**Hand-over after the customer visit: small Earth-observation satellite**

An Earth-science group wants its own satellite. It must plan its passes and aim itself, without an operator steering. They need one, so count on one a year.

**The job.** From 600 km, it images a chosen site in narrow colour bands from 450 to 950 nm. The strip is at least 12 km wide, with ground detail of 20 m. A black-and-white picture shows 5 m per pixel or better. In one pass it looks at the site five times, from 55 degrees ahead to 55 degrees behind, so the line of sight must swing at 1 degree per second. If any one pointing actuator fails, it must still point about all three axes.

**Supplied to us.** Two dust-impact sensors with their processor, two radiation monitors and a wide-angle camera, all fed from 28 V. They expect 90 W from sunlight at the best attitude.

**The launcher.**
- Twelve M6 bolts on a 298 mm circle.
- At most 700 x 700 mm across and 950 mm high, with everything that sticks out.
- At most 110 kg, with the centre of mass within 5 mm of the bolt circle's axis.
- 11 g along the launch axis and 6 g sideways; first sideways vibration above 45 Hz.
- It stays dead until release. No single failed switch may start it early or keep it asleep afterwards.
- It is lifted on by crane, with a factor of two.

**Environment.** Vacuum, and sun and shadow on every orbit. A sunlit face can run 75 K warmer than the inside.

**Money.** About 10 million euros, instruments included and launch excluded. That leaves nothing for special tooling or for developing parts that can be bought.

**Our side.** We are a precision machining and sheet-metal shop with a small assembly team. Our lathe takes nothing over 300 mm across, and everything is put together by hand.

**Design reasoning**

## What the pass and the launcher demand

I budget 94 kg. Launch then pushes down with 94 x 9.81 x 11 = 10.1 kN and sideways with 5.5 kN. With the centre of mass about 0.4 m up, the sideways case puts 2.2 kN m on the bolt circle. The worst of the twelve M6 sees 4 x 2200 / (12 x 0.298) = 2.5 kN, and 10.1 / 12 = 0.8 kN more if the axial load reverses and pulls: 164 MPa, where A2-70 stainless yields at 450. Strength is easy; the 45 Hz limit is what sizes the structure.

As a uniform box of 612 x 784 mm in side view, the satellite has 94 x (0.612² + 0.784²) / 12 = 7.7 kg m² about the pitch axis. One degree per second therefore takes 0.135 N m s.

## A long telescope sets the shape

A slit 17 mm long behind 746 mm of focal length sees 17 / 746 x 600 = 13.7 km. With the optics that spread the colours behind it, the spectrometer is 790 mm long. Lying down, it breaks the 700 mm limit; folding it costs more mirrors to align. So it stands upright and looks out through the launch ring. Its nose has a 67 mm radius and sits 45 mm off centre, so it reaches 112 mm out in a bore of 116 mm radius. The body becomes 612 x 588 x 784 mm.

## Sunlight without wings

Unfolding wings would need hinges, release devices and tests that this budget doesn't hold, and they would shake while the body turns. Cells on five faces avoid all that. The back carries 237 cells of 39.3 x 41 mm, or 0.38 m². At 1361 W/m² and an assumed 19%, that is 99 W. The front, with its openings, gives about 84 W.

The battery is 36 ordinary 18650 cells, six in series by six in parallel: 6 x 3.6 V x 9 Ah = 194 Wh. A 35-minute shadow at 90 W takes 53 Wh.

## Turning the whole body

Magnetic rods alone are too weak: 5 A m² in a 40 microtesla field gives 0.2 mN m, so reaching 1 degree per second takes eleven minutes. Gas jets run dry. Reaction wheels do the work, and four rods only unload them.

Three wheels would do until one fails. Four, each tilted 35.3 degrees up and facing four ways, leave three independent axes whichever one stops. Each steel rim, 84 mm across, weighs 0.275 kg at a mean square radius of 1460 mm²: 4 kg cm². At 2800 rpm it stores 0.117 N m s. Two wheels give 2 x 0.117 x cos 35.3° = 0.19 N m s about pitch, or just over 1.4 degrees per second.

The motor is rated 8 mN m and drives directly. I estimate 5 mN m after bearing drag, so two wheels give 8 mN m about pitch and reach 1 degree per second in 17 s. Two 626 bearings carry the 0.36 kg rotor. Combined launch loads push it along its axis with about 40 N, and a 50 N wave spring keeps the bearings seated. Each housing is turned aluminium, sealed with O-rings around dry nitrogen.

## An H inside, panels outside

Load-bearing outer faces would be lighter, but they are cut by windows and must come off for access. Instead, two walls and a web form an H of 20 mm honeycomb sandwich on a 30 mm base, and everything heavy bolts to one or the other. Aluminium sills in the H's lower edges take twenty M6 from below. Six of these pass through four lugs of the launch ring, which reach under the walls, so much of the load gets to the ring without bending the base.

At 412 mm over its lugs the ring is too wide for our lathe, so it is milled from 7075. Skins are laser-cut flat, edge bars are sawn and milled, and hoods are folded. Nothing needs a mould or a die.

A front panel 75 K warmer than the walls grows 784 x 23e-6 x 75 = 1.35 mm over its height. Its middle screws, like the back's, therefore run in nuts that slide 1.5 mm up and down in the wall edges.

## Optics that stay in focus

The spectrometer's bench, bulkheads and tube are titanium grade 2, because its larger mirrors are of a glass that grows at the same rate. Quartz parts sit in 0.4 mm of silicone where they meet metal. The aluminium web grows more than the bench: 580 mm x 15e-6 x 50 K = 0.44 mm between the feet. Three feet with 2 mm blades bend to allow it. I estimate over 300 MPa in them, so they are grade 5. At 11 g the 15 kg instrument pulls 1.6 kN. Even one hollow shear pin alone would see 1619 / 29.4 = 55 MPa, where grade 2 yields in shear at about 160.

The fine camera takes the other route. Mirrors, tube and spider are all 6061, so warmth scales the whole telescope. With 2300 mm focal length, each 14 micron pixel covers 3.7 m.

Two bought star tracker heads lean 15 degrees away from the Earth, each behind a grooved baffle.

## One tray, twelve times

Computer, payload processor and power unit are three stacks of four identical milled trays, held by M5 rods. One tray program and four board types serve all three. Commercial chips suit the price, and every board cuts its logic supply for a second to clear a radiation latch-up. Either of two interface boards can run all four wheels.

The stacks stand on the outer sides of the walls, facing the left and right panels. Those two have no blanket, so the heat leaves through them.

An arming plug breaks both the battery lead and the supply to the loads. Behind it, four separation switches form two parallel strings of two in series. One stuck switch can neither start the satellite nor stop it.

## Leads, assembly and access

Leads run in tied bundles along the walls, through 70 mm eyelets and across a shelf. None crosses a moving joint.

The H goes onto its dowels and is screwed down, then the ring and the web's cleats follow. The finished spectrometer is lowered in from above. The wheels come in from the front and the sides, and the camera from the back. Boxes and harness follow. Left, right and top panels close next, and their plugs are mated through the open front and back. Those two close last, on service loops, and come off first for repair.

## Check against the brief

- **Size:** met. 630 x 606 mm over the screw heads, and 850 mm from the launcher's face to the antenna tops, against 700 x 700 and 950.
- **Mass:** 94 kg on the budget against 110; to be weighed.
- **Centre of mass:** estimated 4.4 mm off the axis against 5; to be measured, with little in hand. If it's over, trim weights must be added to the base.
- **Bolt circle:** met, twelve M6 on 298 mm.
- **Launch loads:** bolts and shear pins pass by the sums above; the whole is to be tested.
- **45 Hz:** to be tested. I estimate 47 Hz, which rests on guessed joint stiffness. This is the weakest point. Joint stiffness must be measured on samples before release; if it falls short, base and web need thicker skins.
- **Crane:** four M6 points in the upper rails take 94 x 9.81 x 2 / 4 = 461 N each if they share evenly, and twice that if only two carry; to be proof-loaded.
- **Turning rate:** 1.4 degrees per second by calculation against 1; drag is to be tested.
- **One wheel lost:** met. All three axes remain, with pitch at about 0.7 degrees per second at worst.
- **Strip, detail and bands:** 13.7 km; 18 m from a 22 micron slit; 415 to 1050 nm; 3.7 m for the camera. Met by geometry when looking straight down. At 55 degrees over flat ground the site is 600 / cos 55° = 1046 km away, where the slit's 31 m and a camera pixel's 6.4 m stretch along the track to 31 / cos 55° = 54 m and 11 m, against 20 and 5: missed there. If the customer needs those limits on all five looks, both instruments need finer optics, so none are released for ordering until the customer answers. Still to be worked out are the spectrometer's focal length and slit: 20 m takes 54 / 20 = 2.7 times the 746 mm, or a slit of 8 microns, which is no wider than the optics' own blur. The longer focus would narrow the strip to 13.7 / 2.7 = 5.1 km, so 12 km would then take a slit 12 / 5.1 x 17 = 40 mm long. The camera's focal length and aperture are open too: 5 m takes 11 / 5 = 2.2 times the 2300 mm, and 115 mm can't part points closer than 1.22 x 0.00055 / 115 x 1046 km = 6.1 m, where a pixel may cover only 5 x cos 55° = 2.9 m across the line of sight. Both must then still fit the body. The model still has the present optics, not the finer ones. Sharpness is to be tested.
- **90 W:** to be tested. The back's 99 W is too close on an assumed 19%; the front, left or top alone falls short. Turned 45 degrees, back and right give (99 + 92) x cos 45° = 135 W, a third of it spare for losses in heat and regulators.
- **Dead until release:** met by the switch circuit.
- **Supplied instruments:** met. All have their places and their supply leads.
- **Five looks, planned on board:** the image store holds 1.3 Gbit against an estimated 655 Mbit for five views; the software is to be tested.
- **Vacuum and a face 75 K warmer:** the sliding nuts allow 1.5 mm for 1.35 mm of growth. Left and right have none, and bend their stays by about 1 mm. The stays' stress and the boxes' temperatures are still to be worked out; the whole is to be tested.
- **Price:** not costed; the bought units must be quoted first. Body-mounted cells, commercial electronics, bought units and the absence of tooling serve it.

Two more weaknesses stay open. A hot panel may turn the camera by an estimated 130 arcseconds, about 380 m on the ground. The customer must say if that will do, or its mount must change. The two relay mirrors must be centred on shims by hand, because their seats alone are too loose for a sharp image. The model leaves those shims out.

design.py (build123d, millimetres) builds the pieces and their assembly, and ends with product, the parts list, where each made piece names the folder of its shop programs. Its other words: bodies: what moves as one, the first standing still; joins: how the copies of a body hold; joints: a tree, each at 0 in the pose drawn; cables: drawn only; order: each copy with the way it comes from, and how far; show: about six seconds of the product at work; yearly: how many are made in a year; spec: the ratings, loads, sizes and flows of such a product; drives: what moves each axis; balances: it walks, flies, swims or balances. Part 1 of 5:

FILE: design.py
import math
from collections import defaultdict, namedtuple
from itertools import groupby

from build123d import *


# ================================================================ Sizes
# ---- Body
WIDTH, DEPTH, HEIGHT = 612, 588, 784
RING_H = 40
Z_TOP = RING_H + HEIGHT
SKIN = 0.3
BASE_SKIN, WALL_SKIN, WEB_SKIN = 0.6, 0.5, 0.8  # with the ring's lugs they lift the first sideways mode over the launcher's 45 Hz
BOND, POT = 0.03, 0.15  # glue line in a turned seat; in a cut hole, and round glass
SOFT_BOND = 0.4  # silicone between quartz and metal, which grow unlike; shims centre the glass while it cures
PANEL_T, WALL_T, BASE_T = 10, 20, 30  # solar panels, inner panels, base
Z_DECK = RING_H + BASE_T
DOUBLER_T, DOUBLER_W, EDGE_CHAMFER, SKIN_INSET = 3, 25, 2.5, 2.8
FLANGE = SKIN + DOUBLER_T
FRAME_X, FRAME_Y, FRAME_Z = WIDTH / 2 - FLANGE, DEPTH / 2 - FLANGE, Z_TOP - FLANGE
BAR, BAR_WALL, BAR_BOSS, BAR_R, BAR_GAP = 20, 6, 18, 5.5, 0.2  # edge members
WALL_X, WALL_TOP, WEB_Y, WEB_TOP = 141, 810, -129, 780  # the H of inner panels
LINER_T, LINER_ROOM = 1.5, 2  # blankets behind the solar panels
RADIATING = ("Left", "Right")  # these have none: the black boxes and walls shed their heat through them
WALL_HALF, BAY_HALF = DEPTH / 2 - PANEL_T - LINER_ROOM, WALL_X - WALL_T / 2
WEB_HALF = BAY_HALF - 0.5  # the web goes down between the walls with room for their glue lines; its cleats bridge the gap

# ---- Panel screws
SCREW_PITCH = 122
FRONT_ROW = [-235 + SCREW_PITCH * k for k in range(5)]
SIDE_ROW = [-233 + SCREW_PITCH * k for k in range(5)]
POST_LEVELS = [55, 226, 371, 676]
STAGGER = 4  # screws of two faces pass each other in an edge member
FRONT_EDGE, SIDE_EDGE, TOP_EDGE, Z_UPPER_ROW = 10.5, 12, 9.5, Z_TOP - 13
TOP_X, TOP_Y = WIDTH / 2 - TOP_EDGE, DEPTH / 2 - TOP_EDGE
TOP_SCREWS = {"Left": [(-TOP_X, -u - 2 * STAGGER) for u in SIDE_ROW], "Front": [(FRONT_ROW[2] + 2 * STAGGER, -TOP_Y)],
              "Right": [(TOP_X, -134), (TOP_X, 228)], "Back": [(-123, TOP_Y)]}
EARTH_SCREW = (269, -97)  # takes the earthing strap on the ground
EARTH_TONGUE_W, CLINCH_D = 18, 5.4  # its nut is clinched in a tongue of the top doubler, which is screwed bare to the rails
EARTH_POINT = (-80, Z_TOP - 18)  # on the inside of the right rail, where the lead to the star point starts
HOIST_POINTS = [(u, Z_UPPER_ROW) for u in SIDE_ROW[::4]]  # on left and right: M6 for side-pull swivel rings with a seat of 25; domed screws plug them for flight
FIELD_LEVELS, POST_Y = (606, 262), 143

# ---- Cells: first corner, pitch across, columns, rows, and the gaps as (column, row, columns, rows)
CELL_W, CELL_L, CELL_PITCH, CELL_H, CELL_BEVEL, FOIL_T = 39.3, 41, 42, 6, 0.8, 0.1
Field = namedtuple("Field", "u v pitch columns rows gaps")
FIELD_TOP = 789
FIELDS = {
    "Front": Field(-290.6, FIELD_TOP, 40.3, 14, 17, [(6, 1, 3, 3), (11, 0, 3, 2), (6, 7, 4, 4), (6, 12, 3, 2)]),
    "Left": Field(-272, FIELD_TOP, 40.8, 13, 17, [(9, 0, 4, 4)]),
    "Back": Field(-290.6, FIELD_TOP, 40.3, 14, 17, [(1, 2, 1, 1)]),
    "Right": Field(-272, FIELD_TOP, 40.8, 13, 17, [(1, 6, 1, 1)]),
    "Top": Field(-291.2, 302, 40.8, 14, 14, [(0, 10, 3, 4), (1, 6, 3, 3), (0, 0, 2, 2), (9, 5, 4, 4), (9, 0, 4, 3), (13, 0, 1, 2), (12, 12, 2, 2)]),
}
PIERCED_COLUMNS, PIERCED_OFFSET, PIERCED_D = (3, 10), {"front": 8.5, "side": -13.5}, 10.4
TEST_CELLS_AT, TEST_CELL_W, TEST_CELL_L = (11, 243), 21, 25

# ---- Fittings and openings, each on its own face
PEDESTALS = [(x, y) for x in (-255, 271) for y in (-255, 255)]
PEDESTAL_L, PEDESTAL_W, PEDESTAL_H, PEDESTAL_LEG, PATCH_T, PATCH_BEVEL, ARCH_RISE = 43, 41, 22, 7.5, 4, 0.8, 1
PAD_X, PAD_Y = (-228, 244), 229  # corner pads of the top doubler
TOP_ANTENNAS = [(-177, 228), (245, -157)]
EARTH_ANTENNAS = [(-226, -195), (226, -195)]
ANTENNA_W, ANTENNA_L, ANTENNA_T, ANTENNA_R, RADIATOR_D, RADIATOR_H = 92, 103, 4, 5, 80, 6
RADIATOR_PLEATS, RADIATOR_PLEAT = 18, 6  # the foil is gathered round its rim
# Each antenna is bought with its lead soldered and an SMA bulkhead socket, 1/4-36, which a nut and toothed washer hold and earth from inside
SMA_D, SMA_PITCH, SMA_FLATS, FEED_HOLE, FEED_BUSH_D, FEED_NUT, FEED_BARREL, FEED_COLLAR, FEED_LEAD_D = 6.35, 0.706, 8, 6.6, 12, 3, 7, 2, 2.2
ANTENNA_FIX = [(0, -30), (0, 30)]
SENSOR_AT = {"Front": (31, 415), "Top": (7, -162)}
SENSOR_W, SENSOR_L, SENSOR_H, SENSOR_R, SENSOR_ROUND, WINDOW_W, WINDOW_L, WINDOW_R = 128, 132, 8, 18, 4, 90, 92, 2.5
SENSOR_FIX = [(x, y) for x in (-54, 54) for y in (-30, 30)]
TRACKER_AT = {"Front": (11.5, 684), "Left": (191, 724)}
BEZEL_W, BEZEL_L, BEZEL_T, BEZEL_R, BEZEL_WINDOW = 127, 132, 1, 10, 95
MONITOR_AT, WELL_AT = (217, 761), (-14, 185)
HOOD_T, HOOD_R, HOOD_GAP = 1, 1, 0.2
Hood = namedtuple("Hood", "w l depth holes")
TRACKER_DROP, HOOD_FIX = 8, [(x, y) for x in (-31, 31) for y in (-20, 20)]  # a tracker's bracket stands lower than the middle of its hood
ARMING_FIX = [(-16, 0), (16, 0)]
COLLIMATORS = [(-25, 0), (25, 0)]
HOOD_SEAL_GAP, HOOD_PLAY = 4, 2  # a tracker's hood stands clear of the solar panel, and foam closes the gap
TRACKER_HOOD = Hood(120, 126, 94.7, [(0, -TRACKER_DROP, 51)] + [(x, y - TRACKER_DROP, 3.4) for x, y in HOOD_FIX])
MONITOR_HOOD = Hood(110, 55, 39, [(x, y, 26) for x, y in COLLIMATORS])
MONITOR_PLATE_W, MONITOR_PLATE_L = 105, 50  # on the floor of that hood, with a chamfered edge like the body's
PLUG_WELL = Hood(84, 80, 72, [(0, 0, 19)] + [(x, y, 3.4) for x, y in ARMING_FIX])
# A feedthrough's comb comes up beside the cells, and its pins are soldered from outside to a tab of the bus foil: place and turn
FEEDTHROUGH_AT = {"Front": (276, 560, 90), "Left": (260.5, 520, 90), "Back": (-230, 702.5, 0), "Right": (-211, 534.5, 0), "Top": (245, 212, 180)}
FEEDTHROUGH_L, FEEDTHROUGH_W, FEEDTHROUGH_H, COMB_L, COMB_W, COMB_R, COMB_OFFSET = 44, 20, 10, 26, 3, 1, 7
COMB_PINS, COMB_PIN_D, COMB_PIN_L = [(3 * k - 10.5, 0) for k in range(8)], 1, 1

# ---- Launch ring and structure
# The ring's lower flange is the 298 bolted interface of the ASAP-5 and IBL-298 separation systems: twelve M6 on a 298 circle.
LAUNCHER_BOLT_R, LAUNCHER_BOLTS = 149, 12
RING_FLANGE, RING_BORE_R, RING_SPIGOT_R, RING_R, RING_FOOT_R, RING_LEAD_IN, KEY_W, KEY_DEEP = 10, 116, 134, 142, 157, 2, 8, 4
RING_BOLT_R, RING_BOLTS = 126, 16
RING_LUG_AT, RING_LUG_W, RING_LUG_T, RING_LUG_FILLET = 190, 32, 25, 11  # four lugs reach out under the corners of the H, whose sills are screwed straight to them
MASS_KG, LAUNCH_G, LAUNCH_SIDE_G, HOIST_G = 94, 11, 6, 2
CLEAT_LEG, CLEAT_T, CLEAT_L, CLEAT_HOLE, CLEAT_PITCH = 30, 4, 50, 21, 30
CLEAT_LEVELS = (120, 210, 300, 480, 655, 730)
BASE_HUB_W, BASE_HUB_L, BASE_HUB_CORNER, BASE_HUB_BORE_R, BASE_HUB_FLOOR = 306, 294, 6, 118, 5  # the solid middle of the base, between the ring and the H
BASE_HUB_POCKET_D, BASE_HUB_POCKET_AT = 40, (108, 100)
SILL_H, SILL_FLOOR = 25, 8  # the bar in the lower edge of each inner panel
SILL_SCREWS, SILL_DOWEL = {"Wall": (75, 135, 200, 260), "Web": (85, 118)}, {"Wall": 105, "Web": 50}  # each side of its middle
STAY_D, STAY_L, STUD_L = 14, WIDTH / 2 - PANEL_T - WALL_X - WALL_T / 2, 20
BUSH_D = 9
EYELET_BORE, EYELET_D, EYELET_LIP = 70, 75, 82
EYELETS = [(232, 435), (-215, 435)]
# Front and back grow in the sun, so their field screws go into nuts that slide in the walls' edges: up and down at the back, which braces the walls, and both ways at the front.
SLIDE_L, SLIDE_DEEP, SLIDE_PLATE, SLIDE_ROOM_L, SLIDE_ROOM_W, SLIDE_ROOM_R = 36, 14, 5, 21, 15, 3.5
SLIDE_NECK_D, SLIDE_FOOT_L, SLIDE_FOOT_W, SLIDE_FOOT_T, SLIDE_FLANGE_D, SLIDE_END_PLAY = 10, 17, 13.6, 8, 16, 0.06
SLIDE_TRAVEL, SLIDE_SIDE_PLAY = 1.5, {"Front": 0.6, "Back": 0.02}  # each way
BASE_POCKET_W, BASE_POCKET_FLOOR = 12, 10
SHELF_Y, SHELF_Z, SHELF_W, SHELF_T = 232, 372, 64, 4  # it carries the harness from wall to wall

# ---- Reaction wheel, along its own axis from the mounting face
WHEEL_RISE = math.degrees(math.asin(1 / math.sqrt(3)))  # puts the four axes on a tetrahedron
WHEELS = [(42, -222, 0), (-42, -222, 180), (-224, 160, 90), (224, 170, 270)]  # x, y and heading on the base
WHEEL_R, WHEEL_BORE_R, WHEEL_FLOOR, WHEEL_LEDGE, WHEEL_LEDGE_R, WHEEL_RIM = 55, 46.5, 9, 17, 37, 38
WHEEL_BOLT_R, WHEEL_BOARD_R, WHEEL_BOARD_BORE_R, WHEEL_BOARD_FIX_R, WHEEL_FLAT, WHEEL_SOCKET_Z = 51, 45.5, 22.5, 41.5, 54, 25.5
LEDGE_PAD_R, LEDGE_RELIEF, LEDGE_RELIEF_R, LEDGE_FILLET = 3.5, 1, 46, 5.5  # the board lies on four pads, with its tracks and vias clear of the metal
PILOT_R, PILOT_Z, TOWER_R, TOWER_FOOT_R, TOWER_FIX_R, TOWER_TOP, CAP_FIX_R, LEAD_Z = 12, 7, 21, 28, 24.5, 44, 18.5, 30
BEARING_BORE_R, BEARING_R, BEARING_W, LOWER_BEARING_Z, UPPER_BEARING_Z, SPRING_GAP = 3, 9.5, 6, 12, 43, 1.6  # 626
STATOR_R, STATOR_BORE_R, STATOR_Z, STATOR_L, ROTOR_R, ROTOR_BORE_R = 16, 9, 22, 16, 8.5, 4
STATOR_SEAT_R, SHAFT_R = STATOR_R + BOND, ROTOR_BORE_R - BOND
FLY_R, FLY_RIM_R, FLY_RIM_Z, FLY_WEB_Z, FLY_TOP, HUB_R, HUB_TOP, SHAFT_TOP = 42, 34, 40, 55, 58, 8, 65, 73.5
SPOKES, SPOKE_W, SPOKE_IN_R, SPOKE_OUT_R, SPOKE_FILLET, BALANCE_HOLES = 6, 6, 13, 31, 3.5, 24
KEEPER_R, KEEPER_BORE_R, KEEPER_FIX_R, LEAD_SLOT_W = 14.4, 8, 12, 6
SET_SCREW_Z, SHAFT_FLAT, SHAFT_FLAT_L = 61.5, 2.6, 4.5
SHAFT_KEY, SHAFT_KEY_DEEP, SHAFT_KEY_DRILL = 3, 3, 3.6  # a hexagon socket in the tip holds the shaft while its nut is tightened
COVER_BORE_R, COVER_R, COVER_SPIGOT, COVER_FLANGE, COVER_ROOF, COVER_TOP = 43.5, 45.5, 32, 41, 71, 74
NUT_ROOM_R, NUT_ROOM_TOP, PURGE_R, PURGE_Z = 7.5, 75.5, 11, 82
SEAL_R, SEAL_CORD, SEAL_Z, SEAL_GROOVE = 45, 2, 35, 2.8  # squeezed 25%
PORT_CORD, PORT_SEAT, PORT_SEAT_W = 1, 0.8, 1.3  # O-rings under the socket and the purge plug, squeezed 20%
SEAT_Z, SEAT_BACK, SEAT_TOE, SEAT_H, SEAT_W, SEAT_CHEEK, SEAT_FOOT, SEAT_FILLET = 56, 40, 29, 92, 86, 13, 10, 8.5
SEAT_FIX = [(x, y) for x in (-30, 12) for y in (-16, 16)]
WHEEL_NM, WHEEL_PEAK_NM, WHEEL_RPM = 0.008, 0.02, 2800  # 5 mN m is left after the bearings' drag; 0.12 N m s in a rotor of 4 kg cm2

# ---- Spectrometer, 790 x 260 x 200
# A Maksutov telescope of 746 focal length images a slit 17 long; the relay spreads 415 to 1050 nm over 3 mm of a flat detector.
# Each blurs a point to less than 8 microns rms over the whole slit and band. Lenses, prisms and the secondary, which is cemented to the meniscus, are fused quartz;
# the other mirrors are of a glass that grows as titanium does.
# Both instruments are brought to focus with shims, which are left out
BENCH_W, BENCH_T, BENCH_FLOOR, BENCH_Y, BENCH_Z0, BENCH_Z1 = 260, 12, 3, -107, 76, 808
BULKHEAD_W, BULKHEAD_T, BULKHEAD_BACK, BULKHEAD_RIM, BULKHEAD_FLOOR, POCKET_R = 252, 10, 89, 14, 4, 8.5
BULKHEAD_Z = {"Front": BENCH_Z0, "Middle": 330, "Prism": 516, "End": BENCH_Z1 - BULKHEAD_T}
BULKHEAD_FIX_X, LID_FIX_X, LID_FIX_Y = (-100, 0, 100), (-80, 80), -70
BULKHEAD_DOWEL_X, BED, NEST = (-50, 50), 0.5, 1  # depths of the milled beds of the bulkheads, and of the seats of tube and mirrors
SLIT_X, RELAY_X, DETECTOR_X = -45, 15, 60
NOSE_Z, APERTURE, TUBE_BORE_R, TUBE_REAR_R, TUBE_NOSE_R, TUBE_COLLAR_R, TUBE_FIX_R = 18, 120, 63, 65.5, 67, 71.5, 68.5
TUBE_L, MENISCUS_D, LENS_Z, LENS_T = BULKHEAD_Z["Middle"] + NEST - NOSE_Z, 128.7, 14, 14
LENS_R = MENISCUS_D / 2 + SOFT_BOND
TUBE_VENT_D, TUBE_VENT_Z, SLIT_VENT_D, SLIT_VENT_AT = 5.5, TUBE_L - 9, 4, 12.5  # four holes round the primary's rim let the telescope's 3.3 litres out into the shroud
VANE_Z, VANES, VANE_L, VANE_WALL, VANE_T = 90, 4, 50, 1.2, 0.8
PRIMARY_D, PRIMARY_T, SECONDARY_D, SECONDARY_T = 125, 20, 54, 6
# The slit's barrel and the secondary's hood overlap as seen from the slit, so that only light from the mirrors reaches it.
SLIT_R, SLIT_BORE_R, SLIT_L, SLIT_STOP_R, SECONDARY_HOOD_R, SECONDARY_HOOD_L = 19, 17.5, 150, 11, 33, 47
SLIT_SEATS = {"Field lens": (24, -14), "Rear field lens": (27, -8), "Slit": (30, 0)}  # diameter, and height of the shoulder
MENISCUS_CURVES, PRIMARY_CURVE, SECONDARY_CURVE, FIELD_CURVE, CONVEX_CURVE, CONVEX_Z = (166, 173.2), 746, 500, 360, 115, 540  # radii of the faces
Ball = namedtuple("Ball", "z radius aside")  # a spherical face: its height on the piece's axis, and how far along x its centre lies
PRISMS = {"First prism": (SLIT_X, 42, 58, Ball(0, 133, -69), Ball(28, 184, -105)), "Second prism": (85, 50, 68, Ball(0, 177, 53), Ball(28, 181.5, -44))}  # x, width, length
PRISM_STEP_Z, PRISM_STEP_X, PRISM_STEP_Y, PRISM_CORNER, MIRROR_CORNER = 5, 1.5, 4, 4.5, 9  # the ground step on which a prism rests
RELAY_MIRRORS = {"First relay mirror": (-57, 76, 92, Ball(-22, 391, 65)), "Second relay mirror": (45, 84, 106, Ball(-22, 405, 0))}  # x, width, length
DETECTOR_FIX, DETECTOR_H, DETECTOR_SOCKET_Z = [(0, -28), (0, 28)], 45, 305
# The blades stand on edge, each square to its line to one point of the bench, so that bench and web grow freely from that point.
FEET = [(-85, 160, -45), (85, 160, 45), (0, 740, 0)]  # x, z and turn
FOOT_L, FOOT_W, FOOT_H, FOOT_PAD, FOOT_BLADE, FOOT_RELIEF, FOOT_BOSS, FOOT_FIX, FOOT_SEAT, FOOT_FILLET = 110, 16, 10, 20, 2, 1, 14, 42, 5, 3.5
# No foot relies on friction: two dowels pin it to the bench, and a hollow pin round its screw to the web.
FOOT_DOWEL, SHEAR_D, SHEAR_HEAD_D, SHEAR_HEAD_T, SHEAR_DEEP, FOOT_WASHER_D = 50, 9, 14, 4, 3, 16
SHEAR_SEAT_D = SHEAR_D + 0.02
WASHER_D, WASHER_T, SHROUD_T, SHROUD_R = 14, 2, 0.6, 2

# ---- Cameras and star tracker
# The camera's mirrors, tube and spider are all of one alloy: warmth scales the whole telescope, and its focus stays on the chip.
# A paraboloid of f/2.3, a hyperboloid and a negative achromat give 2300 focal length and a flat field: under 6 microns rms all over a chip of 14.3 x 14.3.
CAMERA_AT, CAMERA_APERTURE, CAMERA_L, CAMERA_BORE_R, CAMERA_R = (-50, 210), 115, 240, 58, 64.5
CAMERA_FOOT_R, CAMERA_FOOT_T, CAMERA_FOOT_FLAT, CAMERA_FIX_R, CAMERA_BACK_FIX_R, CAMERA_BACK_T, CAMERA_SPIGOT = 80, 5, 68, 75, 61.2, 8, 3
CAMERA_PRIMARY_CURVE, CAMERA_SECONDARY_CURVE, CAMERA_CHIP_Z = 520, 165, 12
CAMERA_LENS_D, CAMERA_LENS_T, CAMERA_LENS_Z, CAMERA_LENS_CURVES = 14, 5.2, 165, (270, -23.3)
CAMERA_PRIMARY_T, CAMERA_MIRROR_FIX_R, CAMERA_SECONDARY_D, CAMERA_SECONDARY_T = 15, 48, 28, 6
COLLIMATION_R, COLLIMATION_GAP = 10, 1  # three set screws tilt and focus the secondary against the screw that pulls at its middle
SPIDER_R, SPIDER_Z, SPIDER_T, SPIDER_ARMS, SPIDER_ARM_W, SPIDER_FILLET, SPIDER_SEAT = 61.5, 8, 6, 4, 2, 4.5, 2.5
# The secondary's hood and the baffle in the primary overlap as seen from every point of the chip.
SPIDER_HOOD_R, SPIDER_HOOD_TOP, CAMERA_BAFFLE_R, CAMERA_BAFFLE_LIP, CAMERA_BAFFLE_WALL = 19, 36, 12, 2, 1
MOUTH_D, MOUTH_Z, CONE_Z, LENS_STOP_D, LENS_STOP_T, SHANK_D, SHANK_Z, SHANK_VENT_D, SHANK_VENT_Z = 18, 105, 140, 12, 3, 20, 171, 1.5, 210  # along the baffle
WIDE_CAMERA_AT = (80, 195)
BRIDGE_L, BRIDGE_W, BRIDGE_H, BRIDGE_SPAN, BRIDGE_T = 100, 56, 56, 56, 6
BRIDGE_FIX, HEAD_FIX, HEAD_W, HEAD_H = [(x, y) for x in (-42, 42) for y in (-18, 18)], [(x, y) for x in (-20, 20) for y in (-20, 20)], 50, 35
# Each head looks 15 degrees away from the Earth, whose limb is then 39 from its axis. The baffle passes a field of 16 and shades the whole lens from 32 on.
TRACKER_CANT, HEAD_AT, HEAD_SCREW_Z, BAFFLE_Z = 15, (0, -4, 42), 4, 6
BAFFLE_R, BAFFLE_BORE_R, BAFFLE_GROOVE_R, BAFFLE_L, BAFFLE_GROOVE_W, BAFFLE_VANES = 24, 17.5, 22, 56, 6, [3.5 + 7.5 * k for k in range(7)]

# ---- Electronics, battery and rods
TRAY_L, TRAY_W, TRAY_H, TRAY_WALL, TRAY_FLOOR, TRAY_R, TRAY_BOSS, TRAY_FILLET, TRAY_PAD, LID_T = 264, 200, 30, 8, 4, 8, 18, 6.5, 16, 3
BOARD_L, BOARD_W, BOARD_T, BOARD_Z = 244, 160, 1.6, 15.5
TRAY_TIES = [(x * (TRAY_L - TRAY_BOSS) / 2, y * (TRAY_W - TRAY_BOSS) / 2) for x in (-1, 1) for y in (-1, 1)]
BOARD_FIX = [(x, y) for x in (-106, 0, 106) for y in (-72, 72)]
SOCKET_Y, SOCKET_DEEP, SHELL_H, DA_W, DB_W, PLUG_L, SOCKET_Z = (-30, 30), 19, 12.5, 39, 53, 36, 15  # D-subminiature shells A and B
SOCKET_WALL, SOCKET_BAY_W, SOCKET_BAY_Z, TONGUE_W, NOTCH_W, NOTCH_Z = 1.6, 128, 14.5, 122, 41, 18  # the tray's wall is thinned where the sockets are screwed to it
SOCKET_X = TRAY_L / 2 - SOCKET_WALL - 1  # the back of their flanges, and the board's edge
JACK_INSET, BOARD_LOCK_X = 2.98, SOCKET_X - 15.98  # screw locks 33 and 47 apart; the tray socket's two board locks
HEAT_BRIDGE_AT, HEAT_BRIDGE_L, HEAT_BRIDGE_W, HEAT_BRIDGE_T = (50, -50), 76, 46, 10  # from a power board's charge regulators to the tray's floor
LUG_T, LUG_W = 3, 12
Unit = namedtuple("Unit", "l w h sockets coax")
UNITS = {"Transmitter": Unit(100, 120, 44, 1, 1), "Receiver": Unit(100, 120, 36, 1, 1), "Navigation receiver": Unit(160, 100, 50, 1, 4),
         "Tracker processor": Unit(100, 100, 48, 2, 0), "Dust electronics": Unit(130, 110, 42, 2, 0), "Magnetometer": Unit(80, 42, 32, 1, 0),
         "Radiation monitor": Unit(217, 96, 122, 1, 0), "Small radiation monitor": Unit(80, 60, 40, 1, 0), "Wide-angle camera": Unit(70, 70, 60, 1, 0),
         "Camera head": Unit(60, 50, 45, 1, 0), "Battery protection": Unit(70, 60, 24, 1, 0), "Hybrid coupler": Unit(80, 24, 12, 0, 4)}
BATTERY_W, BATTERY_T, BATTERY_TIE, BATTERY_PITCH, GRID_W, GRID_T, INSULATOR_T, LINK_T, TAB_L, PILLAR_D, PILLAR_BORE = 154, 6, 69, 20.5, 127, 6, 1, 0.3, 24, 10, 5
CELL_D, CELL_TALL = 18.4, 65  # 18650
BATTERY_ROWS = [(k - 2.5) * BATTERY_PITCH for k in range(6)]
BATTERY_TIES = [(x, y) for x in (-BATTERY_TIE, BATTERY_TIE) for y in (-BATTERY_TIE, BATTERY_TIE)]
PACK_L, BATTERY_PAD_T, BATTERY_PAD_ROOM = CELL_TALL + 2 * (INSULATOR_T + LINK_T), 5, 3.5  # the screws clamp the pillars; foam takes up cells and glue lines that are 0.6 over
PILLAR_L = PACK_L + BATTERY_PAD_ROOM
ROD_D, ROD_L, ROD_Z, CLAMP_L, CLAMP_W, CLAMP_H, CLAMP_FIX, CLAMP_SLIT, CLAMP_AT = 16, 220, 14, 40, 12, 26, 14, 2, 70
SWITCHES, SWITCH_FIX, SWITCH_L = [(x, y) for x in (-185, 185) for y in (-75, -5)], [(0, -22), (0, 22)], 56
UMBILICAL_AT, UMBILICAL_FIX, UMBILICAL_D, UMBILICAL_L, UMBILICAL_W = (245, 30), [(0, -30), (0, 30)], 24, 72, 32

# ================================================================ Features that many pieces share
UP, DOWN = (Align.CENTER, Align.CENTER, Align.MIN), (Align.CENTER, Align.CENTER, Align.MAX)
X, Y, Z = Vector(1, 0, 0), Vector(0, 1, 0), Vector(0, 0, 1)
PITCH = {2.5: 0.45, 3: 0.5, 4: 0.7, 5: 0.8, 6: 1, 10: 1}
CLEARANCE = {2.5: 2.9, 3: 3.4, 4: 4.5, 5: 5.5, 6: 6.6}
Bore = namedtuple("Bore", "at along d depth thread thread_depth sink through reamed", defaults=[False])
FIT, FLOAT, PRESS = 0.02, 0.01, 0.002  # on the radius: a spigot's play; a sliding seat, G7; a journal k5, or a dowel's grip


def circle_of(radius, count, start=0):
    return [(radius * math.cos(a), radius * math.sin(a)) for a in (math.radians(start + 360 * k / count) for k in range(count))]


def level(points, z):
    return [(x, y, z) for x, y in points]


def drilled(points, along, d, depth, sink=0):
    """Plain holes through a wall of that depth."""
    return [Bore(Vector(p), along, d, depth, 0, 0, sink, True) for p in points]


def tapped(points, along, m, depth, drill=None):
    """Threads through a wall of that depth, or blind in a hole that is drilled deeper."""
    return [Bore(Vector(p), along, m - PITCH[m], drill or depth, m, depth, 0, drill is None) for p in points]


def reamed(points, along, d, depth, through=True):
    """Holes for dowels."""
    return [Bore(Vector(p), along, d, depth, 0, 0, 0, through, True) for p in points]


def sunk(points, along, d, depth):
    """Flat-bottomed seats."""
    return [Bore(Vector(p), along, d, depth, 0, 0, 0, False) for p in points]


def cut(bores):
    """Takes the holes out of the part that is being built."""
    tools = []
    for b in bores:
        mouth = Plane(b.at, z_dir=b.along)
        if b.depth > b.thread_depth:
            tools.append(Solid.make_cylinder(b.d / 2, b.depth, mouth))
        if b.thread:
            tools.append(Solid.make_cylinder(b.thread / 2, b.thread_depth, mouth))
        if b.sink:
            tools.append(Solid.make_cone(b.sink / 2, b.d / 2, (b.sink - b.d) / 2, mouth))
    add(tools, mode=Mode.SUBTRACT)


def section(points, plane=Plane.XZ):
    """A closed outline; a corner with a third number is rounded to that radius."""
    with BuildSketch(plane) as sketch:
        with BuildLine():
            Polyline([p[:2] for p in points], close=True)
        make_face()
        for p in (p for p in points if len(p) > 2):
            fillet(sketch.vertices().sort_by_distance(p[:2])[0], p[2])
    return sketch.sketch


def outline(u0, u1, v0, v1, holes=(), windows=(), corner=0, notches=()):
    """A rectangle less notches (u0, u1, v0, v1), windows (u, v, width, length, radius) and holes (u, v, diameter)."""
    with BuildSketch() as sketch:
        with Locations(((u0 + u1) / 2, (v0 + v1) / 2)):
            RectangleRounded(u1 - u0, v1 - v0, corner) if corner else Rectangle(u1 - u0, v1 - v0)
        for a, b, c, d in notches:
            with Locations(((a + b) / 2, (c + d) / 2)):
                Rectangle(b - a, d - c, mode=Mode.SUBTRACT)
        for u, v, w, l, r in windows:
            with Locations((u, v)):
                RectangleRounded(w, l, r, mode=Mode.SUBTRACT) if r else Rectangle(w, l, mode=Mode.SUBTRACT)
        for size in sorted({h[2] for h in holes}):
            with Locations([(u, v) for u, v, d in holes if d == size]):
                Circle(size / 2, mode=Mode.SUBTRACT)
    return sketch.sketch


def centred(w, l, **features):
    return outline(-w / 2, w / 2, -l / 2, l / 2, **features)


def disc(x, y, d):
    with BuildSketch() as sketch:
        with Locations((x, y)):
            Circle(d / 2)
    return sketch.sketch


def sized(points, d):
    return [(x, y, d) for x, y in points]


def flat_piece(sketch, thickness, bores=()):
    with BuildPart() as piece:
        extrude(sketch, amount=thickness, dir=Z)
        if bores:
            cut(bores)
    return piece.part


def round_piece(profile, bores=()):
    with BuildPart() as piece:
        revolve(section(profile), Axis.Z)
        if bores:
            cut(bores)
    return piece.part


def ring(outer, inner, z0, z1):
    return [(inner / 2, z0), (outer / 2, z0), (outer / 2, z1), (inner / 2, z1)]


# ================================================================ Solar panels
# Each face as seen from outside, its origin on the outer skin.
FACES = {"Front": Plane((0, -DEPTH / 2, 0), X, -Y), "Left": Plane((-WIDTH / 2, 0, 0), -Y, -X), "Back": Plane((0, DEPTH / 2, 0), -X, Y),
         "Right": Plane((WIDTH / 2, 0, 0), Y, X), "Top": Plane((0, 0, Z_TOP), X, Z)}
WIDE = ("Front", "Back")
PEDESTAL_LEGS = [(x * (PEDESTAL_L - PEDESTAL_LEG) / 2, y * (PEDESTAL_W - PEDESTAL_LEG) / 2) for x in (-1, 1) for y in (-1, 1)]


def about(centres, points):
    return [(u + x, v + y) for u, v in centres for x, y in points]


def edge_screws(face):
    if face == "Top":
        return [p for row in TOP_SCREWS.values() for p in row]
    row, edge, shift = (FRONT_ROW, WIDTH / 2 - FRONT_EDGE, STAGGER) if face in WIDE else (SIDE_ROW, DEPTH / 2 - SIDE_EDGE, -STAGGER)
    return [(u, v) for u in row for v in (POST_LEVELS[0] + shift, Z_UPPER_ROW)] + [(u, v + shift) for u in (-edge, edge) for v in POST_LEVELS]


def edge_thread(face, u, v):
    return 6 if face in ("Left", "Right") and (u, v) in HOIST_POINTS else 5


def edge_holes(face):
    return [(u, v, CLEARANCE[edge_thread(face, u, v)]) for u, v in edge_screws(face)]


def field_screws(face):
    half = WALL_X if face in WIDE else POST_Y
    return [] if face == "Top" else [(u, v) for u in (-half, half) for v in FIELD_LEVELS]


def fitting_bushes(face):
    return about([SENSOR_AT[face]] if face in SENSOR_AT else [], SENSOR_FIX) + about(TOP_ANTENNAS if face == "Top" else [], ANTENNA_FIX)


def panel_holes(face):
    """Holes through both skins and the core."""
    return sized(field_screws(face) + fitting_bushes(face), BUSH_D + 2 * POT) + sized(TOP_ANTENNAS * (face == "Top"), FEED_BUSH_D + 2 * POT)


def feedthrough_place(face):
    """On the comb, with y toward the cells."""
    u, v, turn = FEEDTHROUGH_AT[face]
    return Pos(u, v) * Rot(0, 0, turn)


def feedthrough_window(face, length, width, aside=0, corner=0):
    middle = (feedthrough_place(face) * Pos(0, aside)).position
    return (middle.X, middle.Y, *((width, length) if FEEDTHROUGH_AT[face][2] % 180 else (length, width)), corner)


def panel_windows(face, outer=False):
    """Openings: the outer skin laps over the rim of each hood."""
    def round_hood(at, hood, corner, play):
        return (*at, hood.w - 2 * HOOD_T, hood.l - 2 * HOOD_T, corner) if outer else (*at, hood.w + 2 * play, hood.l + 2 * play, 0)
    windows = [feedthrough_window(face, COMB_L + 2 * POT, COMB_W + 2 * POT, corner=COMB_R)]
    if face in SENSOR_AT:
        windows += [(*SENSOR_AT[face], WINDOW_W, WINDOW_L, WINDOW_R)]
    if face == "Front":
        windows += [round_hood(TRACKER_AT[face], TRACKER_HOOD, 1, HOOD_PLAY), round_hood(MONITOR_AT, MONITOR_HOOD, 4, POT)]
    if face == "Left":
        windows += [(*TRACKER_AT[face], BEZEL_WINDOW, BEZEL_WINDOW, 3) if outer else round_hood(TRACKER_AT[face], TRACKER_HOOD, 1, HOOD_PLAY)]
    if face == "Top":
        windows += [round_hood(WELL_AT, PLUG_WELL, 3, POT)]
    return windows


def core_outline(face, play=0.2, **features):
    """The field inside the edge doubler."""
    u = (DEPTH if face in ("Left", "Right") else WIDTH) / 2 - DOUBLER_W - play
    if face != "Top":
        return outline(-u, u, Z_DECK + 2 + play, Z_TOP - DOUBLER_W - play, **features)
    v = DEPTH / 2 - DOUBLER_W - play
    pads = [(*across, *along) for across in ((-WIDTH, PAD_X[0] + play), (PAD_X[1] - play, WIDTH)) for along in ((-DEPTH, -PAD_Y + play), (PAD_Y - play, DEPTH))]
    (x, y), half = EARTH_SCREW, EARTH_TONGUE_W / 2 + play
    return outline(-u, u, -v, v, notches=pads + [(x - half, WIDTH, y - half, y + half)], **features)


def face_bounds(face, inset):
    """The top laps over all four sides, and front and back over left and right."""
    if face == "Top":
        return -WIDTH / 2 + inset, WIDTH / 2 - inset, -DEPTH / 2 + inset, DEPTH / 2 - inset
    half = WIDTH / 2 - inset if face in WIDE else FRAME_Y
    return -half, half, RING_H, FRAME_Z


def make_outer_skin(face):
    holes = panel_holes(face) + edge_holes(face)
    if face == "Top":
        holes += sized(about(PEDESTALS, PEDESTAL_LEGS), CLEARANCE[3]) + sized(PEDESTALS, FEED_HOLE) + [(*EARTH_SCREW, CLEARANCE[4])]
    return flat_piece(outline(*face_bounds(face, SKIN_INSET), holes=holes, windows=panel_windows(face, outer=True)), SKIN)


def make_inner_skin(face):
    return flat_piece(core_outline(face, holes=panel_holes(face), windows=panel_windows(face)), SKIN)


def make_panel_core(face):
    return flat_piece(core_outline(face, holes=panel_holes(face), windows=panel_windows(face)), PANEL_T - 2 * SKIN)


PEDESTAL_SINKS = drilled(level(about(PEDESTALS, PEDESTAL_LEGS), 0), Z, CLEARANCE[3], DOUBLER_T, sink=6.8)


def doubler_blank(face):
    holes = edge_holes(face) + (sized(PEDESTALS, FEED_HOLE) + [(*EARTH_SCREW, CLINCH_D)]) * (face == "Top")
    frame, field = outline(*face_bounds(face, 0), holes=holes), core_outline(face, play=0)
    with BuildSketch() as blank:
        add(frame)
        add(field, mode=Mode.SUBTRACT)
    return blank.sketch


def make_doubler(face):
    with BuildPart() as doubler:
        extrude(doubler_blank(face), amount=DOUBLER_T, dir=Z)
        rim = doubler.faces().sort_by(Axis.Z)[-1].outer_wire().edges()
        if face == "Top":
            chamfer(rim, EDGE_CHAMFER)
            cut(PEDESTAL_SINKS)
        elif face in WIDE:
            chamfer(rim.filter_by(Axis.Y), EDGE_CHAMFER)
    return doubler.part


def make_liner(face):
    """The blanket on the inner skin."""
    holes = sized(field_screws(face) + about(TOP_ANTENNAS if face == "Top" else [], ANTENNA_FIX + [(0, 0)]), SLIDE_FLANGE_D + 2)
    windows = [(u, v, w + 2, l + 2, 0) for u, v, w, l, _ in panel_windows(face)] + [feedthrough_window(face, FEEDTHROUGH_L + 4, FEEDTHROUGH_W + 4, COMB_OFFSET)]
    if face in SENSOR_AT:
        windows.append((*SENSOR_AT[face], 124, 100, 0))
    return flat_piece(core_outline(face, play=1, holes=holes, windows=windows), LINER_T)


def cell_turn(face):
    return Rot(0, 0, -90 * (face == "Top"))


def make_bus_foil(face):
    f = FIELDS[face]
    du, dv = (f.pitch - CELL_W) / 2, (CELL_PITCH - CELL_L) / 2
    gaps = [(f.u + c * f.pitch - du, f.u + (c + n) * f.pitch + du, f.v - (r + m) * CELL_PITCH - dv, f.v - r * CELL_PITCH + dv) for c, r, n, m in f.gaps]
    sheet = outline(f.u + du, f.u + f.columns * f.pitch - du, f.v - f.rows * CELL_PITCH + dv, f.v - dv, holes=sized(field_screws(face), PIERCED_D), notches=gaps)
    tab = cell_turn(face).inverse() * feedthrough_place(face) * outline(-COMB_L / 2 - 1, COMB_L / 2 + 1, -COMB_W / 2 - 0.5, COMB_OFFSET, holes=sized(COMB_PINS, COMB_PIN_D + 2 * BOND))
    with BuildPart() as foil:
        extrude(sheet, amount=FOIL_T, dir=Z)
        extrude(tab, amount=FOIL_T, dir=Z)
    return foil.part

def cell_tiles(w, l, h, centres):
    with BuildPart() as tile:
        Box(w, l, h, align=UP)
        chamfer(tile.faces().sort_by(Axis.Z)[-1].edges(), CELL_BEVEL)
    return [Pos(x, y) * tile.part for x, y in centres]


def make_string(count, pierced=None):
    """Cells in series along -y; a pierced string ends at the foot of a side and lets two field bushes through."""
    tiles = cell_tiles(CELL_W, CELL_L, CELL_H - FOIL_T, [(0, -(k + 0.5) * CELL_PITCH) for k in range(count)])
    with BuildPart() as string:
        with Locations((0, -count * CELL_PITCH / 2)):
            Box(CELL_W, (count - 1) * CELL_PITCH + CELL_L, 1, align=UP)
        add(tiles)
        if pierced:
            top = FIELD_TOP - (FIELDS["Front"].rows - count) * CELL_PITCH
            cut(drilled([(PIERCED_OFFSET[pierced], v - top, 0) for v in FIELD_LEVELS], Z, PIERCED_D, CELL_H))
    return string.part


def make_test_cells():
    tiles = cell_tiles(TEST_CELL_W - 1, TEST_CELL_L - 1, 3, [(i * TEST_CELL_W, j * TEST_CELL_L) for i in range(-2, 3) for j in range(-1, 2)])
    with BuildPart() as coupon:
        Box(5 * TEST_CELL_W - 1, 3 * TEST_CELL_L - 1, 1, align=UP)
        add(tiles)
    return coupon.part


FIELD_BUSH = ring(BUSH_D, CLEARANCE[5], 0, PANEL_T + CELL_H + 0.2)
FLANGED_BUSH = [(CLEARANCE[5] / 2, -LINER_ROOM), (SLIDE_FLANGE_D / 2, -LINER_ROOM), (SLIDE_FLANGE_D / 2, 0), (BUSH_D / 2, 0), *FIELD_BUSH[2:]]


def make_field_bush():
    return round_piece(FIELD_BUSH)


def make_flanged_bush():
    """The field bush of front and back; its flange slides on a wall's edge."""
    return round_piece(FLANGED_BUSH)


# ================================================================ Fittings on the outside
PEDESTAL_BORES = tapped(level(PEDESTAL_LEGS, 0), Z, 3, 8, drill=10)
PEDESTAL_FEED = drilled([(0, 0, PEDESTAL_H)], -Z, 10, 9)  # it passes the socket of the patch
ARCH_R = (PEDESTAL_L / 2 - PEDESTAL_LEG, PEDESTAL_W / 2 - PEDESTAL_LEG)


def make_pedestal():
    with BuildPart() as pedestal:
        Box(PEDESTAL_L, PEDESTAL_W, PEDESTAL_H, align=UP)
        for plane, radius in zip((Plane.XZ, Plane.YZ), ARCH_R):
            with BuildSketch(plane):
                SlotCenterToCenter(2 * ARCH_RISE, 2 * radius, rotation=90)
            extrude(amount=PEDESTAL_L, both=True, mode=Mode.SUBTRACT)
        cut(PEDESTAL_BORES + PEDESTAL_FEED)
    return pedestal.part


def make_ceramic_patch():
    """The patch on z = 0; its semi-rigid lead crosses the pedestal's arch to the socket, whose collar stands on the skin."""
    with BuildPart() as patch:
        Box(PEDESTAL_L, PEDESTAL_W, PATCH_T, align=UP)
        chamfer(patch.faces().sort_by(Axis.Z)[-1].edges(), PATCH_BEVEL)
        Cylinder(FEED_LEAD_D / 2, PEDESTAL_H, align=DOWN)
        with BuildSketch(Plane.XY.offset(-PEDESTAL_H)):
            RegularPolygon(SMA_FLATS / 2, 6, major_radius=False)
        extrude(amount=FEED_COLLAR)
        with Locations((0, 0, -PEDESTAL_H)):
            Cylinder(SMA_D / 2, FLANGE + FEED_NUT + FEED_BARREL, align=DOWN)
    return patch.part


ANTENNA_BORES = tapped(level(ANTENNA_FIX, ANTENNA_T), -Z, 4, ANTENNA_T)


def antenna_blank():
    return centred(ANTENNA_W, ANTENNA_L, corner=ANTENNA_R, holes=[(0, 0, FEED_HOLE)])


def make_antenna_plate():
    return flat_piece(antenna_blank(), ANTENNA_T, ANTENNA_BORES)


def make_radiator(panel_t):
    """Its socket reaches through the plate and a panel of that thickness."""
    with BuildPart() as radiator:
        with BuildSketch(Plane.XZ):
            with BuildLine():
                Polyline((0, RADIATOR_H), (0, 0), (RADIATOR_D / 2, 0), (RADIATOR_D / 2, 2))
                TangentArc((0, RADIATOR_H), (RADIATOR_D / 2, 2), tangent=(1, 0))
            make_face()
        revolve(axis=Axis.Z)
        with PolarLocations(RADIATOR_D / 2, RADIATOR_PLEATS, start_angle=10):
            Box(RADIATOR_PLEAT, RADIATOR_PLEAT, RADIATOR_H, rotation=(0, 0, 45), align=UP, mode=Mode.SUBTRACT)
        Cylinder(SMA_D / 2, ANTENNA_T + panel_t + FEED_NUT + FEED_BARREL, align=DOWN)
        cut(drilled(level(ANTENNA_FIX, 0), Z, 6, 2))  # room for the screw tips
    return radiator.part


SENSOR_BORES = tapped(level(SENSOR_FIX, 0), Z, 4, 6.1, drill=7.2)


def make_sensor_frame():
    with BuildPart() as frame:
        extrude(centred(SENSOR_W, SENSOR_L, corner=SENSOR_R, windows=[(0, 0, WINDOW_W, WINDOW_L, WINDOW_R)]), amount=SENSOR_H)
        fillet(frame.faces().sort_by(Axis.Z)[-1].outer_wire().edges(), SENSOR_ROUND)
        cut(SENSOR_BORES)
    return frame.part


SENSOR_CASE, SENSOR_DEEP, SENSOR_LUG = 96, 30, 5
SENSOR_SOCKET = Plane((-SENSOR_CASE / 2, 0, -19), Y, -X).location


def make_dust_sensor():
    """Its flange bears on the inner skin at z = 0; the foil lies 3 below the frame's face."""
    with BuildPart() as sensor:
        extrude(centred(WINDOW_W - 1, WINDOW_L - 1, corner=WINDOW_R), amount=PANEL_T + SENSOR_H - 3)
        extrude(centred(120, SENSOR_CASE, corner=4, holes=sized(SENSOR_FIX, CLEARANCE[4])), amount=-SENSOR_LUG)
        extrude(centred(SENSOR_CASE, SENSOR_CASE, corner=4), amount=-SENSOR_DEEP)
        add(SENSOR_SOCKET * socket_shell(DA_W))
    return sensor.part


def make_bezel():
    return flat_piece(centred(BEZEL_W, BEZEL_L, corner=BEZEL_R, windows=[(0, 0, BEZEL_WINDOW, BEZEL_WINDOW, 3)]), BEZEL_T)


def channel(width, depth, t, r, plane):
    """The section of a U of sheet, open upward, with inside bend radius r."""
    h = width / 2
    return section([(-h, depth), (-h, 0, r + t), (h, 0, r + t), (h, depth), (h - t, depth), (h - t, t, r), (-h + t, t, r), (-h + t, depth)], plane)


HOOD_BEND = HOOD_T + HOOD_R
HOOD_RELIEF = HOOD_BEND + 1


def make_hood(hood):
    """A box folded from one blank; its walls widen above the corner reliefs to close the corners."""
    with BuildPart() as box:
        extrude(channel(hood.w, hood.depth, HOOD_T, HOOD_R, Plane.XZ), amount=hood.l / 2 - HOOD_BEND, both=True)
        extrude(channel(hood.l, hood.depth, HOOD_T, HOOD_R, Plane.YZ), amount=hood.w / 2 - HOOD_BEND, both=True)
        with Locations([(side * (hood.w - HOOD_T) / 2, 0, HOOD_RELIEF) for side in (-1, 1)]):
            Box(HOOD_T, hood.l, hood.depth - HOOD_RELIEF, align=UP)
        with Locations([(0, side * (hood.l - HOOD_T) / 2, HOOD_RELIEF) for side in (-1, 1)]):
            Box(hood.w - 2 * (HOOD_T + HOOD_GAP), HOOD_T, hood.depth - HOOD_RELIEF, align=UP)
        cut([bore for x, y, d in hood.holes for bore in drilled([(x, y, 0)], Z, d, HOOD_T)])
    return box.part


def monitor_blank():
    return centred(MONITOR_PLATE_W, MONITOR_PLATE_L, holes=MONITOR_HOOD.holes)


def make_monitor_plate():
    with BuildPart() as plate:
        extrude(monitor_blank(), amount=DOUBLER_T, dir=Z)
        chamfer(plate.faces().sort_by(Axis.Z)[-1].outer_wire().edges(), EDGE_CHAMFER)
    return plate.part


HOOD_SEAL_T = HOOD_SEAL_GAP + 0.3


def make_hood_seal():
    """Foam tape 6 thick on the back of the outer skin, as the hood's rim presses it."""
    hood = TRACKER_HOOD
    frame = centred(hood.w + 2 * (HOOD_PLAY - POT), hood.l + 2 * (HOOD_PLAY - POT), windows=[(0, 0, hood.w - 2 * HOOD_T, hood.l - 2 * HOOD_T, 0)])
    return flat_piece(frame, HOOD_SEAL_T)


COAX_PLUG_L = 11  # SMA


def make_coax_plug():
    with BuildPart() as plug:
        with BuildSketch(Plane.XY.offset(FEED_NUT + 2)):
            RegularPolygon(SMA_FLATS / 2, 6, major_radius=False)
        extrude(amount=COAX_PLUG_L - 4)
        with Locations((0, 0, FEED_NUT + 2)):
            Cylinder(2, COAX_PLUG_L, align=UP)
        Cylinder(SMA_D / 2, FEED_NUT + FEED_BARREL, align=UP, mode=Mode.SUBTRACT)
    return plug.part


# ================================================================ Primary structure
RING_FIX = circle_of(RING_BOLT_R, RING_BOLTS, 180 / RING_BOLTS)
RING_BORES = drilled(level(RING_FIX, RING_H), -Z, CLEARANCE[6], RING_FLANGE)
LAUNCHER_BORES = tapped(level(circle_of(LAUNCHER_BOLT_R, LAUNCHER_BOLTS, 180 / LAUNCHER_BOLTS), 0), Z, 6, RING_FLANGE + 2, drill=RING_FLANGE + 4)  # four end blind in the lugs
RING_INSIDE = [(0, RING_H), (RING_BORE_R, RING_H), (RING_BORE_R, RING_H - RING_FLANGE), (RING_SPIGOT_R, RING_H - RING_FLANGE), (RING_SPIGOT_R, RING_LEAD_IN),
               (RING_SPIGOT_R + RING_LEAD_IN, 0), (0, 0)]
RING_LUG_Z = RING_H - RING_LUG_T


def key_slot():
    """The launcher's key lets the ring seat one way only, with the switches over their pads."""
    return outline(RING_SPIGOT_R - KEY_W, RING_FOOT_R + KEY_W, -KEY_W / 2, KEY_W / 2)


def ring_plan(radius, spare=0):
    """A circle and the four lugs, with so much to spare all round."""
    with BuildSketch() as plan:
        Circle(radius + spare)
        for turn in (-45, 45):
            SlotCenterToCenter(2 * RING_LUG_AT, RING_LUG_W + 2 * spare, rotation=turn)
        fillet([corner for corner in plan.vertices() if abs(Vector(corner).length - radius - spare) < 0.01 and min(abs(corner.X), abs(corner.Y)) > 1], RING_LUG_FILLET)
    return plan.sketch


def make_launch_ring():
    lugs = Pos(0, 0, RING_FLANGE) * ring_plan(RING_R)
    with BuildPart() as launch_ring:
        extrude(lugs, amount=RING_H - RING_FLANGE, dir=Z)
        revolve(section(ring(2 * RING_FOOT_R, 4 * RING_FOOT_R, 0, RING_LUG_Z)), Axis.Z, mode=Mode.SUBTRACT)
        Cylinder(RING_FOOT_R, RING_FLANGE, align=UP)
        revolve(section(RING_INSIDE), Axis.Z, mode=Mode.SUBTRACT)
        extrude(key_slot(), amount=KEY_DEEP, dir=Z, mode=Mode.SUBTRACT)
        cut(RING_BORES + RING_LUG_BORES + LAUNCHER_BORES)
    return launch_ring.part


def local_bores(place, screws, depth):
    """Threads in a bar for those panel screws, of (face, u, v), that stand over it."""
    inward, bores = place.inverse(), []
    for face, u, v in screws:
        mouth = inward * FACES[face].location * Pos(u, v, -FLANGE)
        bores += tapped([mouth.position], -Plane(mouth).z_dir, edge_thread(face, u, v), depth)
    return bores


def screws_of(face, where):
    return [(face, u, v) for u, v in edge_screws(face) if where(u, v)]


# An edge member lies along x with its heel on the axis; both faces at the heel carry a panel.
Member = namedtuple("Member", "place length bores")
POST_L = FRAME_Z - RING_H
POST_PLACES = {"Left": [("Corner post A", Plane((-FRAME_X, -FRAME_Y, RING_H), Z, Y)), ("Corner post B", Plane((-FRAME_X, FRAME_Y, RING_H), Z, X))]}
POST_PLACES["Right"] = [(name, Plane(Rot(0, 0, 180) * plane.location)) for name, plane in POST_PLACES["Left"]]
MEMBERS = {}
for (post_name, post_plane), wide_face, end in zip(POST_PLACES["Left"], WIDE, (1, -1)):
    post_screws = screws_of("Left", lambda u, v: u * end > FRAME_Y - BAR) + screws_of(wide_face, lambda u, v: -u * end > FRAME_X - BAR)
    MEMBERS[post_name] = Member(post_plane.location, POST_L, local_bores(post_plane.location, post_screws, BAR))
for rail_face, rail_row in TOP_SCREWS.items():
    rail_half = (FRAME_X if rail_face in WIDE else FRAME_Y) - BAR - BAR_GAP
    rail_place = FACES[rail_face].location * Plane((-rail_half, FRAME_Z, -FLANGE), X, -Z).location
    rail_screws = screws_of(rail_face, lambda u, v: v == Z_UPPER_ROW) + [("Top", u, v) for u, v in rail_row]
    earth_thread = tapped([(rail_half + EARTH_POINT[0], FRAME_Z - EARTH_POINT[1], BAR)] * (rail_face == "Right"), -Z, 5, 9, drill=12)
    MEMBERS[rail_face + " rail"] = Member(rail_place, 2 * rail_half, local_bores(rail_place, rail_screws, BAR) + earth_thread)


def spans(length, bores, least=30):
    """The stretches of a bar that lie between its screw bosses."""
    stations = sorted(b.at.X for b in bores)
    starts, ends = [BAR_BOSS / 2] + [s + BAR_BOSS / 2 for s in stations], [s - BAR_BOSS / 2 for s in stations] + [length - BAR_BOSS / 2]
    return [(round(a, 1), round(b, 1)) for a, b in zip(starts, ends) if b - a >= least]


def make_edge_member(name):
    """A square bar, milled to an angle between its screw bosses."""
    member = MEMBERS[name]
    with BuildPart() as bar:
        Box(member.length, BAR, BAR, align=Align.MIN)
        with BuildSketch(Plane.XY.offset(BAR_WALL)):
            for a, b in spans(member.length, member.bores):
                with Locations(((a + b) / 2, BAR_WALL + BAR)):
                    RectangleRounded(b - a, 2 * BAR, BAR_R)
        extrude(amount=BAR, mode=Mode.SUBTRACT)
        cut(member.bores)
    return bar.part


BASE_CORE_T = BASE_T - 2 * BASE_SKIN


def base_bar(face):
    half = (FRAME_X if face in WIDE else FRAME_Y) - BAR - BAR_GAP
    place = FACES[face].location * Plane((-half, RING_H + BASE_SKIN, -FLANGE), X, Y).location
    return Member(place, 2 * half, local_bores(place, screws_of(face, lambda u, v: v < Z_DECK and abs(u) < half), BAR))


def bar_pockets(member, width):
    return [outline(a, b, (width - BASE_POCKET_W) / 2, (width + BASE_POCKET_W) / 2, corner=BAR_R) for a, b in spans(member.length, member.bores)]


def make_pocketed_bar(member, width, height, floor):
    pockets = [Pos(0, 0, floor) * pocket for pocket in bar_pockets(member, width)]
    with BuildPart() as bar:
        Box(member.length, width, height, align=Align.MIN)
        for pocket in pockets:
            extrude(pocket, amount=height, dir=Z, mode=Mode.SUBTRACT)
        cut(member.bores)
    return bar.part


def make_base_bar(face):
    return make_pocketed_bar(base_bar(face), BAR, BASE_CORE_T, BASE_POCKET_FLOOR)


# A sill is bonded between the skins of each inner panel. It stands on two dowels in the hub, and is screwed down from under the base.
SILL_W = {"Wall": WALL_T - 2 * WALL_SKIN, "Web": WALL_T - 2 * WEB_SKIN}
SILL_HALF = {"Wall": WALL_HALF, "Web": WEB_HALF}
SILL_AT = {"Left wall": ("Wall", Pos(-WALL_X, 0) * Rot(0, 0, 90)), "Right wall": ("Wall", Pos(WALL_X, 0) * Rot(0, 0, 90)), "Web": ("Web", Pos(0, WEB_Y))}


def both_ways(offsets):
    return [(side * u, 0) for u in offsets for side in (-1, 1)]


def under_sills(offsets):
    return [tuple(round(c, 3) for c in (place * Pos(*p)).position)[:2] for kind, place in SILL_AT.values() for p in both_ways(offsets(kind))]


SILL_FIX, SILL_DOWELS = under_sills(SILL_SCREWS.get), under_sills(lambda kind: [SILL_DOWEL[kind]])
HUB_FIX = [(x, y) for x, y in SILL_FIX if abs(y) < BASE_HUB_L / 2]
LUG_FIX = [(x, y) for x, y in HUB_FIX if abs(abs(x) - abs(y)) < RING_LUG_W / 2]
RING_LUG_BORES = drilled(level(LUG_FIX, RING_H), -Z, CLEARANCE[6], RING_LUG_T)


def sill(kind):
    middle = [(SILL_HALF[kind], SILL_W[kind] / 2)]
    bores = (tapped(level(about(middle, both_ways(SILL_SCREWS[kind])), 0), Z, 6, 17, drill=21)
             + reamed(level(about(middle, both_ways([SILL_DOWEL[kind]])), 0), Z, 6 + 2 * FLOAT, SILL_H))
    return Member(Pos(-SILL_HALF[kind], -SILL_W[kind] / 2, Z_DECK), 2 * SILL_HALF[kind], bores)


def make_sill(kind):
    return make_pocketed_bar(sill(kind), SILL_W[kind], SILL_H, SILL_FLOOR)


BASE_HUB_BORES = (tapped(level(RING_FIX, 0), Z, 6, 17, drill=21) + drilled(level(HUB_FIX, 0), Z, CLEARANCE[6], BASE_CORE_T)
                  + reamed(level(SILL_DOWELS, 0), Z, 6 - 2 * PRESS, BASE_CORE_T))
BASE_HUB_POCKETS = [(i * BASE_HUB_POCKET_AT[0], j * BASE_HUB_POCKET_AT[1]) for i in (-1, 1) for j in (-1, 1)]
TELESCOPE_PORT = (SLIT_X, 0, 2 * TUBE_NOSE_R + 4)


def make_base_hub():
    return flat_piece(centred(BASE_HUB_W, BASE_HUB_L, corner=BASE_HUB_CORNER, holes=[(0, 0, 2 * BASE_HUB_BORE_R)]), BASE_CORE_T,
                      BASE_HUB_BORES + sunk(level(BASE_HUB_POCKETS, BASE_CORE_T), -Z, BASE_HUB_POCKET_D, BASE_CORE_T - BASE_HUB_FLOOR))


def make_hub_core():
    with BuildPart() as core:
        Cylinder(BASE_HUB_BORE_R - BAR_GAP, BASE_CORE_T, align=UP)
        cut(drilled([(*TELESCOPE_PORT[:2], 0)], Z, TELESCOPE_PORT[2], BASE_CORE_T))
    return core.part


# The inner panels: the plane of the lower skin, thickness, skin and bounds. Their holes come from what is mounted on them.
Wall = namedtuple("Wall", "plane t skin bounds")
WALLS = {"Base": Wall(Plane.XY.offset(RING_H), BASE_T, BASE_SKIN, (-FRAME_X, FRAME_X, -FRAME_Y, FRAME_Y)),
         "Left wall": Wall(Plane.YZ.offset(-WALL_X - WALL_T / 2), WALL_T, WALL_SKIN, (-WALL_HALF, WALL_HALF, Z_DECK, WALL_TOP)),
         "Right wall": Wall(Plane.YZ.offset(WALL_X - WALL_T / 2), WALL_T, WALL_SKIN, (-WALL_HALF, WALL_HALF, Z_DECK, WALL_TOP)),
         "Web": Wall(Plane.XZ.offset(-WEB_Y - WALL_T / 2), WALL_T, WEB_SKIN, (-WEB_HALF, WEB_HALF, Z_DECK, WEB_TOP))}
wall_holes = defaultdict(list)
CORNER_NOTCHES = [(*across, *along) for across in ((-WIDTH, BAR + BAR_GAP - FRAME_X), (FRAME_X - BAR - BAR_GAP, WIDTH))
                  for along in ((-DEPTH, BAR + BAR_GAP - FRAME_Y), (FRAME_Y - BAR - BAR_GAP, DEPTH))]
SLIDES = [(face, side * WALL_HALF, v) for face, side in zip(WIDE, (-1, 1)) for v in FIELD_LEVELS]
SLIDE_NOTCHES = [(u - SLIDE_DEEP - POT, u + SLIDE_DEEP + POT, v - SLIDE_L / 2 - POT, v + SLIDE_L / 2 + POT) for _, u, v in SLIDES]
RAIL_NOTCHES = [(*across, FRAME_Z - BAR - 1, Z_TOP) for across in ((-DEPTH, BAR + 1 - FRAME_Y), (FRAME_Y - BAR - 1, DEPTH))]
WALL_NOTCHES = {"Base": CORNER_NOTCHES, "Left wall": RAIL_NOTCHES, "Right wall": RAIL_NOTCHES, "Web": []}


def make_wall_skin(name):
    return flat_piece(outline(*WALLS[name].bounds, holes=wall_holes[name], notches=WALL_NOTCHES[name]), WALLS[name].skin)
